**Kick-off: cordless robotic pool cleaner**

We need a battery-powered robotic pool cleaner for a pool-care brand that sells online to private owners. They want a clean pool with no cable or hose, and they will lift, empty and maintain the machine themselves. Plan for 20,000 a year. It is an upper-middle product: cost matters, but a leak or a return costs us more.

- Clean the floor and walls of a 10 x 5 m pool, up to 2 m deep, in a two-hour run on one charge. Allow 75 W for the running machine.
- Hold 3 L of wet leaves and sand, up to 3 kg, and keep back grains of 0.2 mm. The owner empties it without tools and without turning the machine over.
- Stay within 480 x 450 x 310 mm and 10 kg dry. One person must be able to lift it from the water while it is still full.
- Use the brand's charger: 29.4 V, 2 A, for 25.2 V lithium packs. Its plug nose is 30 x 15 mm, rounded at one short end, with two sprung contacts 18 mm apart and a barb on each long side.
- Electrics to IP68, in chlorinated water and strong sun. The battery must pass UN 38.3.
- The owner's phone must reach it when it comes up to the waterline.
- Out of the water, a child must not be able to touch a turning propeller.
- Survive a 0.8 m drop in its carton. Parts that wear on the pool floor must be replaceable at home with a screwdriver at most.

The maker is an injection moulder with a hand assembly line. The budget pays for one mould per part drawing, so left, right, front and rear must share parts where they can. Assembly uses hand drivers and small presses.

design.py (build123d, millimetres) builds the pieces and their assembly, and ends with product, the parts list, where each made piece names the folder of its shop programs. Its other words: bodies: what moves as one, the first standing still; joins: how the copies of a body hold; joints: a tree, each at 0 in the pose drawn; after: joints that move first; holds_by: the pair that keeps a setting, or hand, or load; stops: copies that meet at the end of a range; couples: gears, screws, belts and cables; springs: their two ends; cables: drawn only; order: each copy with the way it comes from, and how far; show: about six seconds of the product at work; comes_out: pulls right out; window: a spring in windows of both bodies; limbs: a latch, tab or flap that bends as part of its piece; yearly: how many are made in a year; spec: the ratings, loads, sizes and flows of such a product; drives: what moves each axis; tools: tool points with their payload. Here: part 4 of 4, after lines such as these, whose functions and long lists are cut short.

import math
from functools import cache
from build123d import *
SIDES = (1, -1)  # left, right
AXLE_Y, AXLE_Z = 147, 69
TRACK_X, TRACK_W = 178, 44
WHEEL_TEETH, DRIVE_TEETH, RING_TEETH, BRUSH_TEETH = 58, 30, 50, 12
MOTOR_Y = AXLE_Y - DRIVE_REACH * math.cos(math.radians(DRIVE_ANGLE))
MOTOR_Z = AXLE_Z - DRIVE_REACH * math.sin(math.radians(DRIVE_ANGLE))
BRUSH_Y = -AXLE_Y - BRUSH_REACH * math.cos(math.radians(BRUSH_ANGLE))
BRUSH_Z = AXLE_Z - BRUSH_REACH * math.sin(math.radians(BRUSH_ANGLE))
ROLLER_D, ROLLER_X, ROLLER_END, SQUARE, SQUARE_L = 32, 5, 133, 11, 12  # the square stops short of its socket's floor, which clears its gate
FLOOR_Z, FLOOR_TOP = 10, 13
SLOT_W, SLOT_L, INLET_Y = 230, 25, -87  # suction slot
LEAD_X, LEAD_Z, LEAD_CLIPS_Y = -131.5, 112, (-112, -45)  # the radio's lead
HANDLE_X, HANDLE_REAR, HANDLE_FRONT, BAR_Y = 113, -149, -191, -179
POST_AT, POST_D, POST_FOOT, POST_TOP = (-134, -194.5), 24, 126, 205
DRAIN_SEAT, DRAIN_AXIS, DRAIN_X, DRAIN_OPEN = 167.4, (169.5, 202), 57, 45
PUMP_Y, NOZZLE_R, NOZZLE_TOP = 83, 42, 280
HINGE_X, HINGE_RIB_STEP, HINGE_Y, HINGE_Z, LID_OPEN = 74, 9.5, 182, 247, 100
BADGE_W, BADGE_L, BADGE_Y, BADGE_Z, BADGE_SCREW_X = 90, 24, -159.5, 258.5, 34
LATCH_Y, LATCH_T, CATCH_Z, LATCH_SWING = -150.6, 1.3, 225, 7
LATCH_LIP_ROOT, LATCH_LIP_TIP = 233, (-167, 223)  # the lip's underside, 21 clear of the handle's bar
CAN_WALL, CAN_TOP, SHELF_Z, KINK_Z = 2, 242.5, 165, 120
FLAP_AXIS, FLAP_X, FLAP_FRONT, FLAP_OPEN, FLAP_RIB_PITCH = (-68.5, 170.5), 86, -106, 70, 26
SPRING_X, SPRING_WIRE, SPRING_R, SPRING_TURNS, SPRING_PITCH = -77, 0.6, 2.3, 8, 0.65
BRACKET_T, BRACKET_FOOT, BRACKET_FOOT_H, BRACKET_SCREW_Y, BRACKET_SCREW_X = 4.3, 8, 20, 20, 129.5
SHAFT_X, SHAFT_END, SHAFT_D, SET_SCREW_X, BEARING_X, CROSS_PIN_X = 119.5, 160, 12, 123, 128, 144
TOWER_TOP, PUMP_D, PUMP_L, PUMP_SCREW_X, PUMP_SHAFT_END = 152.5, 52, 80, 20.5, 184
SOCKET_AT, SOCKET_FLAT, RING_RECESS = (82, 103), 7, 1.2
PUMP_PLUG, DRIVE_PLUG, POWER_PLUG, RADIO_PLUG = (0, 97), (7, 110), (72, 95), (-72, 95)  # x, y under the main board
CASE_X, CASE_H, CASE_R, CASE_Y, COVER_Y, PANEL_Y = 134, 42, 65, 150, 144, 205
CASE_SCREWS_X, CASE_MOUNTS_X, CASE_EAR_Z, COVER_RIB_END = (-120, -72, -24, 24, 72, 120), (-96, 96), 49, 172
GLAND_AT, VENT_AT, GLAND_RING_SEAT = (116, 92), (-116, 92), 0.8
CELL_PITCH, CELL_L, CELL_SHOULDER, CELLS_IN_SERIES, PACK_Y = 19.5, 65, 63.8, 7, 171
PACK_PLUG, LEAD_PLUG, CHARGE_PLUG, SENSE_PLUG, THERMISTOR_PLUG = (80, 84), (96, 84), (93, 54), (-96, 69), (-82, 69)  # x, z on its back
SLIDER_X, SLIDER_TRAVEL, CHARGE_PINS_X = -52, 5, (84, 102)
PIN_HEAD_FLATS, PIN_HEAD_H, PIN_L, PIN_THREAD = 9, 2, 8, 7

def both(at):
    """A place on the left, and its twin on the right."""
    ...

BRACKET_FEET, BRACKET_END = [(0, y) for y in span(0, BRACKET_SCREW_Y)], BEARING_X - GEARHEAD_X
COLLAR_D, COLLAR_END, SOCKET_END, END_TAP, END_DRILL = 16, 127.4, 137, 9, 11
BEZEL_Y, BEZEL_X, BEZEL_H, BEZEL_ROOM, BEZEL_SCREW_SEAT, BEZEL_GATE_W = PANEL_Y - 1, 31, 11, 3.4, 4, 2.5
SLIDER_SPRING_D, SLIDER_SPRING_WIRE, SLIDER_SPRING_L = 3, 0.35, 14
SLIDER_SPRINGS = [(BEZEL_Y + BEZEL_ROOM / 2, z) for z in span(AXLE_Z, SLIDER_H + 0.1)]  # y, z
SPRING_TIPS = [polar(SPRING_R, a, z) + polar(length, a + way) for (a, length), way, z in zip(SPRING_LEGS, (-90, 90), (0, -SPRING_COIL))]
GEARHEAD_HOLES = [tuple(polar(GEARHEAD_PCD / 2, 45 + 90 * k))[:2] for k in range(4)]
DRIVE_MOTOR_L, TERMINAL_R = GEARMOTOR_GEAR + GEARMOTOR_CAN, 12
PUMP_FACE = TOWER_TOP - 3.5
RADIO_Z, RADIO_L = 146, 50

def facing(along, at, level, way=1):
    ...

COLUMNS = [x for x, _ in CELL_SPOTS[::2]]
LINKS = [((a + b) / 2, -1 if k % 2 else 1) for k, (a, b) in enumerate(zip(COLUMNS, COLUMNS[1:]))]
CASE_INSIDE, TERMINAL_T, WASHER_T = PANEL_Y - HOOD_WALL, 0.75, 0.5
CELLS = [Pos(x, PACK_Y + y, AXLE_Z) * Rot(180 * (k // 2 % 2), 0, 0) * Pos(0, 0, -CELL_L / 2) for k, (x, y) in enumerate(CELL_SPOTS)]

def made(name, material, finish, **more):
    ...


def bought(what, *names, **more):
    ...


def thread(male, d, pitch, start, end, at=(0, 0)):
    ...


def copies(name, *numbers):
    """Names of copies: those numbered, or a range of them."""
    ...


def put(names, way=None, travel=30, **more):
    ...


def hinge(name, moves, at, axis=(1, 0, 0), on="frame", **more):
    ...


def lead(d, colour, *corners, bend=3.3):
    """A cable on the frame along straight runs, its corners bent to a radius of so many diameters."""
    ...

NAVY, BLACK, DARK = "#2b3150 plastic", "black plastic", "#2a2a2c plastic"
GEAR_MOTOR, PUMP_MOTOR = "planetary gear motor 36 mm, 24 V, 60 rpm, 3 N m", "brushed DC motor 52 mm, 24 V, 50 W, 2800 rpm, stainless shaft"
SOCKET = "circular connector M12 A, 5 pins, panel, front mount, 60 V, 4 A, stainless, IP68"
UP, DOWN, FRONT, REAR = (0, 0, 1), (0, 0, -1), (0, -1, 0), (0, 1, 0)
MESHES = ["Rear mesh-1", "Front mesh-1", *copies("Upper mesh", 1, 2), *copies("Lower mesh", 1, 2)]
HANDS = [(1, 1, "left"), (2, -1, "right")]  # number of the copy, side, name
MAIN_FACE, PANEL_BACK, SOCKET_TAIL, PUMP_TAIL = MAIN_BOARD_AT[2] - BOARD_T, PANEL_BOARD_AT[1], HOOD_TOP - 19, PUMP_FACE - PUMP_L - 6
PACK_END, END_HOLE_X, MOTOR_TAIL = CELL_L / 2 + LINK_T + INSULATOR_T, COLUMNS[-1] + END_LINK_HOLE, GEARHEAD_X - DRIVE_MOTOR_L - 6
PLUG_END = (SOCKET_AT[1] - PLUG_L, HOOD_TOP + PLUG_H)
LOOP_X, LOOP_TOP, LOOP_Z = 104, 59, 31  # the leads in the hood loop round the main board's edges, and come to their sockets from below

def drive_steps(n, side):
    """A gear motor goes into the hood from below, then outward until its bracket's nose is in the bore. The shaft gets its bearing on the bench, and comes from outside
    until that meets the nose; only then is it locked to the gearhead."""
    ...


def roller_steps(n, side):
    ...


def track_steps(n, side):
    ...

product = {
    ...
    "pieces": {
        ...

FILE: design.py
        **made("Drain flap", "PP", BLACK),
        **made("Lid", "PC", "#181818 clear"),
        **made("Latch plate", "ASA", "#a9acb3 plastic"),
        **made("Latch", "acetal (POM)", "#a9acb3 plastic"),
        **made("Post", "ASA", "#3a3a3c plastic"),
        **made("Track", "TPU", "black rubber"),
        **made("Wheel", "PP", DARK),
        **made("Hub sleeve", "acetal (POM)", "white plastic"),
        **made("Wheel cover", "PP", DARK),
        **made("Side plate", "PP", DARK),
        **made("Roller support", "acetal (POM)", BLACK),
        **made("Brush roller", "PP", BLACK),
        **made("Brush", "TPE", "#77797d rubber"),
        **made("Brush bush", "acetal (POM)", BLACK),
        **made("Brush gear", "acetal (POM)", "white plastic"),
        **made("Motor hood", "PP-GF30", BLACK),
        **made("Motor base", "PP-GF30", BLACK),
        **made("Motor bracket", "zinc", "zinc", threads=[thread(False, 4, 0.7, BRACKET_FOOT, 0, at) for at in BRACKET_FEET]),
        **made("Output shaft", "stainless steel 316", "stainless steel", threads=[thread(False, 4, 0.7, SHAFT_END, SHAFT_END - END_TAP), {"male": False, "d": 4, "pitch": 0.7, "from": [COLLAR_D / 2, 0, SET_SCREW_X], "to": [3, 0, SET_SCREW_X]}]),
        **made("Drive gear", "acetal (POM)", "white plastic"),
        **made("Propeller", "PP-GF30", BLACK),
        **made("Outlet tube", "PP", BLACK),
        **made("Main board", "FR4", "green plastic"),
        **made("Float", "foam", "dark grey plastic"),
        **made("Battery shell", "PC-ABS V0", "#3a3a3c plastic"),
        **made("Battery cover", "PC-ABS V0", "#3a3a3c plastic"),
        **made("Cell holder", "PC-ABS V0", BLACK),
        **made("Cell link", "steel DC01", "nickel"),
        **made("End link", "steel DC01", "nickel"),
        **made("Pack insulator", "card", "#4f7a68 plastic"),
        **made("Panel board", "FR4", "green plastic"),
        **made("Light guide", "PC", "clear"),
        **made("Slider bezel", "PC-ABS", BLACK),
        **made("Slider", "PC-ABS", "#a9acb3 plastic"),
        **made("Slider spring", "stainless steel 304", "stainless steel"),
        **made("Charge pin", "stainless steel 316", "stainless steel", threads=[thread(True, 4, 0.7, PIN_THREAD - PIN_L, -PIN_L)]),
        **made("Inlet channel", "PP", BLACK),
        **made("Canister", "PP", DARK),
        **made("Rear mesh", "fabric", "#b4b4b4 plastic"),
        **made("Front mesh", "fabric", "#b4b4b4 plastic"),
        **made("Upper mesh", "fabric", "#b4b4b4 plastic"),
        **made("Lower mesh", "fabric", "#b4b4b4 plastic"),
        **made("Canister seal", "TPE", "black rubber"),
        **made("Inlet flap", "PP", DARK),
        **made("Flap rod", "stainless steel 316", "stainless steel"),
        **made("Flap spring", "stainless spring steel 301", "stainless steel", flexible=True),
        **bought(GEAR_MOTOR, "Drive motor", material="zinc steel", finish="grey zinc steel", grams=215),
        **bought(GEAR_MOTOR, "Drive gearhead", material="steel and zinc", finish="steel", grams=181.7, threads=[thread(False, 3, 0.5, 0, -7, at) for at in GEARHEAD_HOLES]),
        **bought(GEAR_MOTOR, "Drive motor shaft", material="steel C45", finish="steel", grams=11),
        **bought(PUMP_MOTOR, "Pump motor", material="zinc steel", finish="zinc steel", grams=730, threads=[thread(False, 4, 0.7, 0, -8, at) for at in both((PUMP_SCREW_X, 0))]),
        **bought(PUMP_MOTOR, "Pump motor shaft", material="stainless steel 316", finish="stainless steel", grams=17, threads=[thread(False, 4, 0.7, PUMP_SHAFT_END - PUMP_FACE, PUMP_SHAFT_END - PUMP_FACE - 10)]),
        **bought("BEARING 6801", "Shaft bearing inner ring", "Shaft bearing outer ring"),
        **bought("BEARING 6802", "Roller bearing inner ring", "Roller bearing outer ring", material="stainless steel 316", finish="stainless steel"),
        **bought("rotary shaft seal 12 x 22 x 7, type AS, two lips greased between, nbr, stainless spring", "Drive seal", material="rubber NBR", finish="black rubber", grams=4.1),
        **bought("rotary shaft seal 8 x 22 x 7, type AS, two lips greased between, nbr, stainless spring", "Pump seal", material="rubber NBR", finish="black rubber", grams=5.1),
        **bought("O-ring 212 x 3, EPDM 50", "Block O-ring", "Battery O-ring", material="rubber EPDM", finish="black rubber", grams=5.6),
        **bought("ORING 4x1.5", "Pump screw O-ring", "Bracket screw O-ring", "Charge pin O-ring", material="rubber EPDM"),
        **bought("ORING 16x1.5", "Socket O-ring", material="rubber EPDM"),
        **bought("ORING 12x1", "Gland O-ring", "Vent O-ring", material="rubber EPDM"),
        **bought("O-ring 58 x 3, EPDM 50", "Tower O-ring", material="rubber EPDM", finish="black rubber", grams=1.6),
        **bought("lithium-ion cell 18650, 3.6 V, 3.5 Ah", "Cell", material="steel", finish="green paint", grams=48),
        **bought("self-adhesive insulating ring for the plus end of an 18650 cell, fish paper", "Cell ring", material="card", finish="#4f7a68 plastic", grams=0.05),
        **bought("film thermistor NTC 10k", "Thermistor", material="PET", finish="orange plastic", grams=0.2),
        **bought("MAGNET 6x3", "Slider magnet"),
        **bought("epoxy potting resin", "Magnet potting", material="resin", finish=BLACK, grams=0.03),
        **bought("Bluetooth and Wi-Fi module with aerial, potted, 3.3 V 0.8 W", "Radio", material="ABS", finish=BLACK, grams=22),
        **bought("silica gel capsule 14 x 18", "Desiccant", material="HDPE", finish="white plastic", grams=3),
        **bought(SOCKET, "Socket", material="stainless steel 316", finish="stainless steel", grams=21, threads=[thread(True, 16, 1.5, -15, 0), thread(False, 12, 1, -5, 4)]),
        **bought("thin panel nut M16x1.5, hexagon 19, 2.8 thick, brass", "Socket nut", material="brass, nickel plated", finish="nickel", grams=2.8, threads=[thread(False, 16, 1.5, 0, 2.8)]),
        **bought("moulded cable plug M12 A, 5 pins, angled, 60 V, 4 A, IP68", "Plug", material="PA6", finish=BLACK, grams=18, threads=[thread(True, 12, 1, -4.5, 4)]),
        **bought("GLAND M12", "Gland"),
        **bought("pressure relief vent M12x1.5 for battery cases, opens at 0.3 bar, IP68", "Vent", material="PA6", finish=BLACK, grams=2.5, threads=[thread(True, 12, 1.5, -8, 0)]),
        **bought("thin panel nut M12x1.5, hexagon 15, 2.8 thick, brass", "Gland nut", "Vent nut", material="brass, nickel plated", finish="nickel", grams=1.9, threads=[thread(False, 12, 1.5, 0, 2.8)]),
        **bought("solder-on ring lug M4 for 1 mm2 wire", "Ring terminal", material="copper, tinned", finish="tin", grams=0.7),
        **bought("TAPPING 4x12", "Rear body screw", "Post screw", "Tube screw", "Support screw", "Battery mounting screw", material="stainless steel 316", finish="stainless steel"),
        **bought("TAPPING 4x16", "Front body screw", "Handle screw", "Trim screw", "Grid screw", "Hub screw", "Block screw", "Battery screw", material="stainless steel 316", finish="stainless steel"),
        **bought("TAPPING 4x25", "Brush gear screw", "Block mounting screw", material="stainless steel 316", finish="stainless steel"),
        **bought("TAPPING 2.9x9.5", "Latch screw", "Main board screw", "Bezel screw", material="stainless steel 316", finish="stainless steel"),
        **bought("TAPPING 3x8", "Panel board screw"),
        **bought("ISO7045 M3x10", "Gearhead screw"),
        **bought("ISO7045 M4x10", "Drive gear screw", "Propeller screw", material="stainless steel 316", finish="stainless steel"),
        **bought("flanged button head screw ISO 7380-2 M4 x 10", "Pump screw", material="stainless steel 316", finish="stainless steel", grams=1.5, threads=[thread(True, 4, 0.7, 0, -10)]),
        **bought("flanged button head screw ISO 7380-2 M4 x 12", "Bracket screw", material="stainless steel 316", finish="stainless steel", grams=1.7, threads=[thread(True, 4, 0.7, 0, -12)]),
        **bought("ISO4026 M4x5", "Set screw"),
        **bought("DIN137 M4", "Charge pin washer"),
        **bought("ISO4032 M4", "Charge pin nut"),
        **bought("grooved pin ISO 8743 4 x 24, half-length centre grooves", "Hinge pin", material="stainless steel 316", finish="stainless steel", grams=2.3),
        **bought("ISO2338 3x20", "Cross pin", material="stainless steel 316", finish="stainless steel"),
    },
    "bodies": {
        "frame": ["Chassis-1"],
        **{f"{hand} {end} wheel": [f"Wheel-{k}", f"Wheel cover-{k}"] for n, _, hand in HANDS for k, end in ((2 * n - 1, "rear"), (2 * n, "front"))},
        **{f"{hand} drive": [f"{name}-{n}" for name in ("Drive motor shaft", "Output shaft", "Set screw", "Shaft bearing inner ring", "Cross pin", "Drive gear", "Drive gear screw")] for n, _, hand in HANDS},
        **{f"{hand} brush": [f"{name}-{n}" for name in ("Brush roller", "Roller bearing outer ring", "Brush gear", "Brush gear screw")] + copies("Brush", range(3 * n - 2, 3 * n + 1)) for n, _, hand in HANDS},
        "propeller": ["Pump motor shaft-1", "Propeller-1", "Propeller screw-1"],
        "lid": ["Lid-1", "Latch plate-1", "Latch-1", *copies("Latch screw", 1, 2)],
        "canister": ["Canister-1", *MESHES, "Canister seal-1", "Flap rod-1", "Flap spring-1"],
        "inlet flap": ["Inlet flap-1"],
        "drain flap": ["Drain flap-1"],
        "slider": ["Slider-1", "Slider magnet-1", "Magnet potting-1"],
    },
    "joins": [
        *[[f"Shaft bearing inner ring-{n}", f"Output shaft-{n}", "press"] for n in (1, 2)],
        *[[f"Roller bearing outer ring-{n}", f"Brush roller-{n}", "snap"] for n in (1, 2)],
        *[[f"{a}-{n}", f"{b}-1", "press"] for n in (1, 2) for a, b in (("Shaft bearing outer ring", "Motor hood"), ("Drive seal", "Motor hood"), ("Hinge pin", "Body"))],
        *[[f"Brush-{k}", f"Brush roller-{(k + 2) // 3}", "snap"] for k in range(1, 7)],  # buttoned on
        *[[f"Wheel cover-{k}", f"Wheel-{k}", "snap"] for k in range(1, 5)],
        *[[plate, "Chassis-1", "snap"] for plate in copies("Side plate", 1, 2)],
        *[[foam, "Body-1", "press"] for foam in copies("Float", 1, 2)],
        ["Pump seal-1", "Motor hood-1", "press"],
        ["Tower O-ring-1", "Motor hood-1", "press"],  # stretched round the pump's tower
        ["Flap rod-1", "Canister-1", "press"],
        ["Canister seal-1", "Canister-1", "press"],
        ["Slider magnet-1", "Slider-1", "glue"],
        ["Magnet potting-1", "Slider-1", "glue"],
        *[["Canister-1", mesh, "overmould"] for mesh in MESHES],
        *[[f"Cell link-{k}", name, "weld"] for k in range(1, CELLS_IN_SERIES) for name in copies("Cell", range(2 * k - 1, 2 * k + 3))],
        *[[f"End link-{k}", name, "weld"] for k, first in ((1, 2 * CELLS_IN_SERIES - 1), (2, 1)) for name in copies("Cell", first, first + 1)],
        *[[f"Cell ring-{k}", f"Cell-{k}", "glue"] for k in range(1, len(CELLS) + 1)],
        *[[f"Pack insulator-{k}", f"Cell link-{k}", "glue"] for k in (1, 2)],
        ["Light guide-1", "Battery shell-1", "glue"],  # all over its plate, which seals the lamps' holes
        ["Thermistor-1", "Cell-1", "glue"],
        ["Radio-1", "Post-1", "glue"],
    ],
    "joints": [
        *[hinge(f"{hand} track", f"{hand} rear wheel", (side * TRACK_X, AXLE_Y, AXLE_Z)) for _, side, hand in HANDS],
        *[hinge(f"{hand} front wheel", f"{hand} front wheel", (side * TRACK_X, -AXLE_Y, AXLE_Z)) for _, side, hand in HANDS],
        *[hinge(f"{hand} drive", f"{hand} drive", (side * BEARING_X, MOTOR_Y, MOTOR_Z)) for _, side, hand in HANDS],
        *[hinge(f"{hand} brush", f"{hand} brush", (side * ROLLER_END / 2, BRUSH_Y, BRUSH_Z)) for _, side, hand in HANDS],
        hinge("propeller", "propeller", (0, PUMP_Y, PUMP_FACE), UP),
        hinge("lid", "lid", (0, HINGE_Y, HINGE_Z), (-1, 0, 0), range=[0, LID_OPEN], after={"latch": LATCH_SWING}),
        {"name": "canister", "type": "slide", "on": "frame", "moves": "canister", "at": [0, INLET_Y, SHELF_Z], "axis": list(UP), "range": [0, 230], "comes_out": True, "holds_by": "hand", "after": {"lid": LID_OPEN}},  # a hand lifts it; its weight and the shut lid hold it down
        hinge("inlet flap", "inlet flap", (0, *FLAP_AXIS), (-1, 0, 0), "canister", range=[0, FLAP_OPEN]),
        hinge("drain flap", "drain flap", (0, *DRAIN_AXIS), range=[0, DRAIN_OPEN], holds_by="load"),
        {"name": "slider", "type": "slide", "on": "frame", "moves": "slider", "at": [SLIDER_X, BEZEL_Y + BEZEL_ROOM / 2, AXLE_Z], "axis": [1, 0, 0], "range": [-SLIDER_TRAVEL, SLIDER_TRAVEL]},
    ],
    "limbs": [{"name": "latch", "of": "Latch-1", "box": [[-27, LATCH_LIP_TIP[0] - 2, CATCH_Z - 8], [27, HANDLE_REAR + 3, BADGE_Z - 6.5]], "at": [0, LATCH_Y - LATCH_T / 2, BADGE_Z - 6.5], "axis": [-1, 0, 0], "range": [0, LATCH_SWING]}],
    "stops": [
        {"joint": "lid", "at": LID_OPEN, "between": ["Lid-1", "Body-1"]},
        {"joint": "inlet flap", "at": FLAP_OPEN, "between": ["Inlet flap-1", "Canister-1"]},
        {"joint": "drain flap", "at": DRAIN_OPEN, "between": ["Drain flap-1", "Rear grid-1"]},
        *[{"joint": "slider", "at": way * SLIDER_TRAVEL, "between": ["Slider-1", "Slider bezel-1"]} for way in (1, -1)],
    ],
    "couples": [
        *[{"follows": f"{hand} drive", "drive": f"{hand} track", "ratio": -WHEEL_TEETH / DRIVE_TEETH, "between": [f"Drive gear-{n}", f"Wheel-{2 * n - 1}"]} for n, _, hand in HANDS],
        *[{"follows": f"{hand} front wheel", "drive": f"{hand} track", "between": [f"Wheel-{2 * n}", f"Wheel-{2 * n - 1}"], "belt": f"Track-{n}"} for n, _, hand in HANDS],  # lugs and teeth drive it
        *[{"follows": f"{hand} brush", "drive": f"{hand} front wheel", "ratio": RING_TEETH / BRUSH_TEETH, "between": [f"Brush gear-{n}", f"Wheel-{2 * n}"]} for n, _, hand in HANDS],
    ],
    "drives": [
        *[{"joint": f"{hand} track", "by": [f"Drive motor-{n}", f"Drive motor shaft-{n}"], "rated": 5.2, "peak": 6.5, "speed": 186} for n, _, hand in HANDS],
        {"joint": "propeller", "by": ["Pump motor-1", "Pump motor shaft-1"], "rated": 0.16, "peak": 0.27, "speed": 16800},
    ],
    "tools": [{"on": "Canister-1", "at": [0, -30, KINK_Z], "payload_kg": 3}],  # 3 L of wet leaves and sand
    "springs": [
        {"copy": "Flap spring-1", "from": ["canister", list((facing("X", FLAP_AXIS, SPRING_X) * Pos(SPRING_TIPS[1])).position)], "to": ["inlet flap", list((facing("X", FLAP_AXIS, SPRING_X) * Pos(SPRING_TIPS[0])).position)]},
        *[{"copy": f"Slider spring-{n}", "from": ["slider", [SLIDER_X - SLIDER_SPRING_L / 2, *at]], "to": ["frame", [SLIDER_X + SLIDER_SPRING_L / 2, *at]], "window": True} for n, at in enumerate(SLIDER_SPRINGS, 1)],
    ],
    # Rails. Pack: 14 cells, 7 in series, 25.2 V (21 to 29.4), 7 Ah, 6 A at most, through the panel board's 10 A fuse and its two switches.
    #   Charge: 29.4 V 2 A from the two pins in the keyed socket, through a diode on the panel board, so that the pins are dead in the water; the monitor's charge switch cuts it off.
    #   Logic: 3.3 V 0.4 A from the main board's step-down converter; the panel board has a 3.3 V regulator of its own.
    # Drive motors: a bridge driver each on the main board (3.6 A peak, limited to 1.8 A), by two leads each. The bridges brake them, and gear friction holds them.
    #   There are no encoders: the processor reads a shunt under each bridge, and stops a track that draws over the gearhead's 1.45 A for a second.
    # Pump motor: the main board's low-side switch, by two leads; it draws 2.3 A, read by an amplifier across its shunt, and the switch ramps it up and stops it over 4 A. Inertial sensor: on the main board.
    # Water sensor: the panel board feels the water between the two charge pins, and lets the motors run only while they are under it.
    # Battery lead: five cores from the panel board through the gland to the left socket; two carry plus, two minus, one data, which ends at two optocouplers on the panel board.
    # Radio: four cores of its lead, from the right socket through two clips on the chassis to the post.
    # Cell voltages and thermistor: sense leads to the panel board's monitor. Slider: two Hall sensors there; it starts the cycle, or opens the switches and so cuts all drives.
    "cables": [
        lead(6, "black", (LEAD_PLUG[0], PANEL_BACK, LEAD_PLUG[1]), (LEAD_PLUG[0], PANEL_BACK - 11, LEAD_PLUG[1]), (GLAND_AT[0], COVER_Y + 18, GLAND_AT[1]), (GLAND_AT[0], PLUG_END[0] - 20, GLAND_AT[1]), (SOCKET_AT[0], PLUG_END[0] - 20, PLUG_END[1]), (SOCKET_AT[0], *PLUG_END), bend=3.25),
        lead(4.5, "black", (*POST_AT, RADIO_Z), (*POST_AT, POST_FOOT - 15), (-128.5, -172, POST_FOOT - 7), (LEAD_X, -125, LEAD_Z), (LEAD_X, PLUG_END[0] - 30, LEAD_Z), (-SOCKET_AT[0], PLUG_END[0] - 30, PLUG_END[1]), (-SOCKET_AT[0], *PLUG_END)),
        *[lead(d, colour, (SOCKET_AT[0] + 1.9 * abs(way), SOCKET_AT[1] + way * 1.9, SOCKET_TAIL), (SOCKET_AT[0] + 1.9 * abs(way), SOCKET_AT[1] + way * 1.9, LOOP_TOP), (LOOP_X, SOCKET_AT[1] + way * 3, LOOP_TOP),
               (LOOP_X, POWER_PLUG[1] + way * 4, LOOP_Z), (POWER_PLUG[0], POWER_PLUG[1] + way * 4, LOOP_Z), (POWER_PLUG[0], POWER_PLUG[1] + way * 4, MAIN_FACE))
          for d, way, colour in ((1.8, -1, "red"), (1.2, 0, "yellow"), (1.8, 1, "black"))],
        lead(3, "grey", (-SOCKET_AT[0], SOCKET_AT[1], SOCKET_TAIL), (-SOCKET_AT[0], SOCKET_AT[1], LOOP_TOP), (-LOOP_X, SOCKET_AT[1], LOOP_TOP), (-LOOP_X, RADIO_PLUG[1], LOOP_Z), (*RADIO_PLUG, LOOP_Z), (*RADIO_PLUG, MAIN_FACE)),
        *[lead(1.8, colour, (way * TERMINAL_R / 2, PUMP_Y + 16, PUMP_TAIL), (way * TERMINAL_R / 2, PUMP_Y + 16, PUMP_TAIL - 6), (way * 2, PUMP_Y - 6, PUMP_TAIL - 6), (way * 2, PUMP_Y - 6, LOOP_Z - 2), (way * 2, PUMP_PLUG[1], LOOP_Z - 2), (way * 2, PUMP_PLUG[1], MAIN_FACE))
          for way, colour in ((-1, "red"), (1, "black"))],
        *[lead(1.4, colour, (side * MOTOR_TAIL, MOTOR_Y + way * TERMINAL_R, MOTOR_Z), *[(side * (DRIVE_PLUG[0] + way * 1.25), y, z) for y, z in ((MOTOR_Y + way * TERMINAL_R, MOTOR_Z), (MOTOR_Y + way * TERMINAL_R, LOOP_Z + 3), (DRIVE_PLUG[1], LOOP_Z + 3), (DRIVE_PLUG[1], MAIN_FACE))])
          for side in SIDES for way, colour in ((1, "red"), (-1, "black"))],
        lead(2.2, "red", (END_HOLE_X, PACK_Y, AXLE_Z + PACK_END + 1.1), (PACK_PLUG[0] + 2, PACK_Y, AXLE_Z + PACK_END + 1.1), (PACK_PLUG[0] + 2, PACK_Y + 4, PACK_PLUG[1]), (PACK_PLUG[0] + 2, PANEL_BACK, PACK_PLUG[1])),
        lead(2.2, "black", (-END_HOLE_X, PACK_Y, AXLE_Z - PACK_END - 1.1), (-45, PACK_Y - 9, AXLE_Z - PACK_END - 1.9), (PACK_PLUG[0] - 2, PACK_Y - 9, AXLE_Z - PACK_END - 1.9), (PACK_PLUG[0] - 2, PACK_Y, PACK_PLUG[1]), (PACK_PLUG[0] - 2, PANEL_BACK, PACK_PLUG[1])),
        *[lead(1, "white", (x, PACK_Y, AXLE_Z + end * (PACK_END + 0.5)), (x - 14, PACK_Y + 7 - k, AXLE_Z + end * (PACK_END + 1.5)), (SENSE_PLUG[0], PACK_Y + 7 - k, AXLE_Z + end * (PACK_END + 1.5)), (SENSE_PLUG[0], PACK_Y + 7 - k, SENSE_PLUG[1] + end * (6.25 - 2.5 * (k // 2))), (SENSE_PLUG[0], PANEL_BACK, SENSE_PLUG[1] + end * (6.25 - 2.5 * (k // 2))))
          for k, (x, end) in enumerate(LINKS)],
        *[lead(0.8, "white", (COLUMNS[0] - 9.7, PACK_Y + CELL_PITCH / 2, AXLE_Z + way * 1.25), (THERMISTOR_PLUG[0], PACK_Y + CELL_PITCH / 2, AXLE_Z + way * 1.25), (THERMISTOR_PLUG[0], PANEL_BACK, AXLE_Z + way * 1.25)) for way in (1, -1)],
        *[lead(1.8, colour, (x, CASE_INSIDE - 2.15, AXLE_Z - 17), (x, CASE_INSIDE - 2.15, 43), (x, PANEL_BACK, 38), (CHARGE_PLUG[0] + way * 2, 178, 40), (CHARGE_PLUG[0] + way * 2, 178, CHARGE_PLUG[1]), (CHARGE_PLUG[0] + way * 2, PANEL_BACK, CHARGE_PLUG[1]))
          for x, way, colour in zip(CHARGE_PINS_X, (-1, 1), ("red", "black"))],
    ],
    "order": [
        put("Chassis-1"),
        *[put(f"Brush bush-{n}", (-side, 0, 0), 20) for n, side, _ in HANDS],
        {"group": "brushes", "steps": [put("Roller support-1"), *[step for n, side, _ in HANDS for step in roller_steps(n, side)]]},
        put("@brushes", FRONT, 100),
        put(copies("Support screw", 1, 2), FRONT, 90),
        {"group": "post", "steps": [put("Post-1"), put("Radio-1", DOWN, 80)]},
        put("@post", UP, 60),
        put(copies("Post screw", 1, 2), (1, 0, 0), 20),
        {"group": "motor block", "steps": [
            put("Motor hood-1"),
            put(["Pump motor-1", "Pump motor shaft-1"], DOWN, 170),
            put(copies("Pump screw O-ring", 1, 2), UP),
            put(copies("Pump screw", 1, 2), UP),
            put("Pump seal-1", UP, 40),
            put(copies("Socket O-ring", 1, 2), UP),
            put(copies("Socket", 1, 2), UP),
            put(copies("Socket nut", 1, 2), DOWN, 70),
            *[step for n, side, _ in HANDS for step in drive_steps(n, side)],
            put("Main board-1", DOWN, 50),
            put(copies("Main board screw", range(1, 5)), DOWN, 50),
            {"group": "base", "steps": [put("Motor base-1"), put("Desiccant-1", UP), put("Block O-ring-1", UP)]},
            put("@base", DOWN),
            put(copies("Block screw", range(1, 9)), DOWN),
        ]},
        put("@motor block", UP, 140),
        put(copies("Block mounting screw", range(1, 5)), DOWN, 40),
        {"group": "battery block", "steps": [
            put("Battery shell-1"),
            {"group": "switch", "steps": [
                put("Slider bezel-1"),
                {"group": "slider", "steps": [put("Slider-1"), put("Slider magnet-1", FRONT, 10), put("Magnet potting-1", in_place="poured")]},
                put("@slider", FRONT, 15),
                put(copies("Slider spring", 1, 2), FRONT, 10),
            ]},
            put("@switch", REAR, 15),
            put(copies("Bezel screw", 1, 2), REAR, 20),
            put("Light guide-1", FRONT, 70),
            put(copies("Charge pin O-ring", 1, 2), REAR, 10),
            put(copies("Charge pin", 1, 2), REAR, 20),
            put(copies("Ring terminal", 1, 2), FRONT, 70),
            put(copies("Charge pin washer", 1, 2), FRONT, 70),
            put(copies("Charge pin nut", 1, 2), FRONT, 70),
            put("Panel board-1", FRONT, 70),
            put(copies("Panel board screw", range(1, 7)), FRONT, 70),
            {"group": "pack", "steps": [
                put("Cell holder-2"),
                *[step for k in range(1, len(CELLS) + 1) for step in (
                    {"group": f"cell {k}", "steps": [put(f"Cell-{k}"), put(f"Cell ring-{k}", DOWN if (k - 1) // 2 % 2 else UP, 10)]},
                    put(f"@cell {k}", UP),
                )],
                put("Cell holder-1", UP),
                put([*copies("Cell link", 1, 3, 5), "End link-1"], UP, 10),
                put([*copies("Cell link", 2, 4, 6), "End link-2"], DOWN, 10),
                put("Pack insulator-1", UP, 10),
                put("Pack insulator-2", DOWN, 10),
                put("Thermistor-1", (-1, 0, 0), 10),
            ]},
            put("@pack", FRONT, 60),
            {"group": "battery cover", "steps": [
                put("Battery cover-1"),
                put(["Gland O-ring-1", "Vent O-ring-1"], FRONT, 10),
                put(["Gland-1", "Vent-1"], FRONT),
                put(["Gland nut-1", "Vent nut-1"], REAR),
                put("Battery O-ring-1", REAR),
            ]},
            put("@battery cover", FRONT),
            put(copies("Battery screw", range(1, 2 * len(CASE_SCREWS_X) + 1)), FRONT),
        ]},
        put("@battery block", REAR, 100),
        put(copies("Battery mounting screw", range(1, 5)), REAR, 70),
        put(copies("Plug", 1, 2), UP),
        put("Inlet channel-1", UP, 40),
        put("Tower O-ring-1", UP, 60),
        *[step for n, side, _ in HANDS for step in track_steps(n, side)],
        {"group": "body", "steps": [
            put("Body-1"),
            put(copies("Float", 1, 2), DOWN, 200),
            put("Front trim-1", UP, 70),
            put("Handle-1", UP, 100),
            put(copies("Trim screw", 1, 2) + copies("Handle screw", 1, 2), DOWN),
            {"group": "grid", "steps": [put("Rear grid-1"), put("Drain flap-1", FRONT, 10)]},
            put("@grid", REAR, 60),
            put(copies("Grid screw", 1, 2), FRONT),
        ]},
        put("@body", UP, 200),
        put(copies("Front body screw", 1, 2) + copies("Rear body screw", 1, 2), UP),
        put("Propeller-1", UP),
        put("Propeller screw-1", UP, 60),
        put("Outlet tube-1", UP, 110),
        put(copies("Tube screw", 1, 2), UP),
        {"group": "canister", "steps": [
            put(MESHES),
            put("Canister-1", UP, 220),
            put("Inlet flap-1", UP, 90),
            put("Flap spring-1", UP, 90),
            put("Flap rod-1", (1, 0, 0), 210),
            put("Canister seal-1", UP, 15),
        ]},
        put("@canister", UP, 220),
        {"group": "lid", "steps": [put("Lid-1"), put("Latch plate-1", UP), put("Latch-1", DOWN), put(copies("Latch screw", 1, 2), DOWN)]},
        put("@lid", UP, 60),
        *[put(f"Hinge pin-{n}", (side, 0, 0), 90) for n, side, _ in HANDS],
    ],
    "show": [
        {"move": {"slider": SLIDER_TRAVEL}, "seconds": 0.3},
        {"move": {"slider": 0, "propeller": 720, "inlet flap": FLAP_OPEN}, "seconds": 0.7},
        {"move": {"left track": 280, "right track": 280, "propeller": 3600}, "seconds": 1.6, "steady": True},
        {"move": {"left track": 440, "right track": 120, "propeller": 5400}, "seconds": 1, "steady": True},
        {"move": {"inlet flap": 0, "drain flap": DRAIN_OPEN, "latch": LATCH_SWING}, "seconds": 0.5},
        {"move": {"lid": LID_OPEN, "drain flap": 0}, "seconds": 1},
        {"move": {"canister": 200, "latch": 0}, "seconds": 1},
    ],
    "spec": {
        "size": [420, 410, 280], "grams": 9100,
        "volts": 25.2, "watts": 75, "ip": 68, "run_hours": 2,
        "flows": [{"of": "water", "bar": 0.05, "in": [0, INLET_Y, FLOOR_TOP], "out": [0, PUMP_Y + 16, NOZZLE_TOP - 5], "open": {"inlet flap": FLAP_OPEN}}],
    },
}
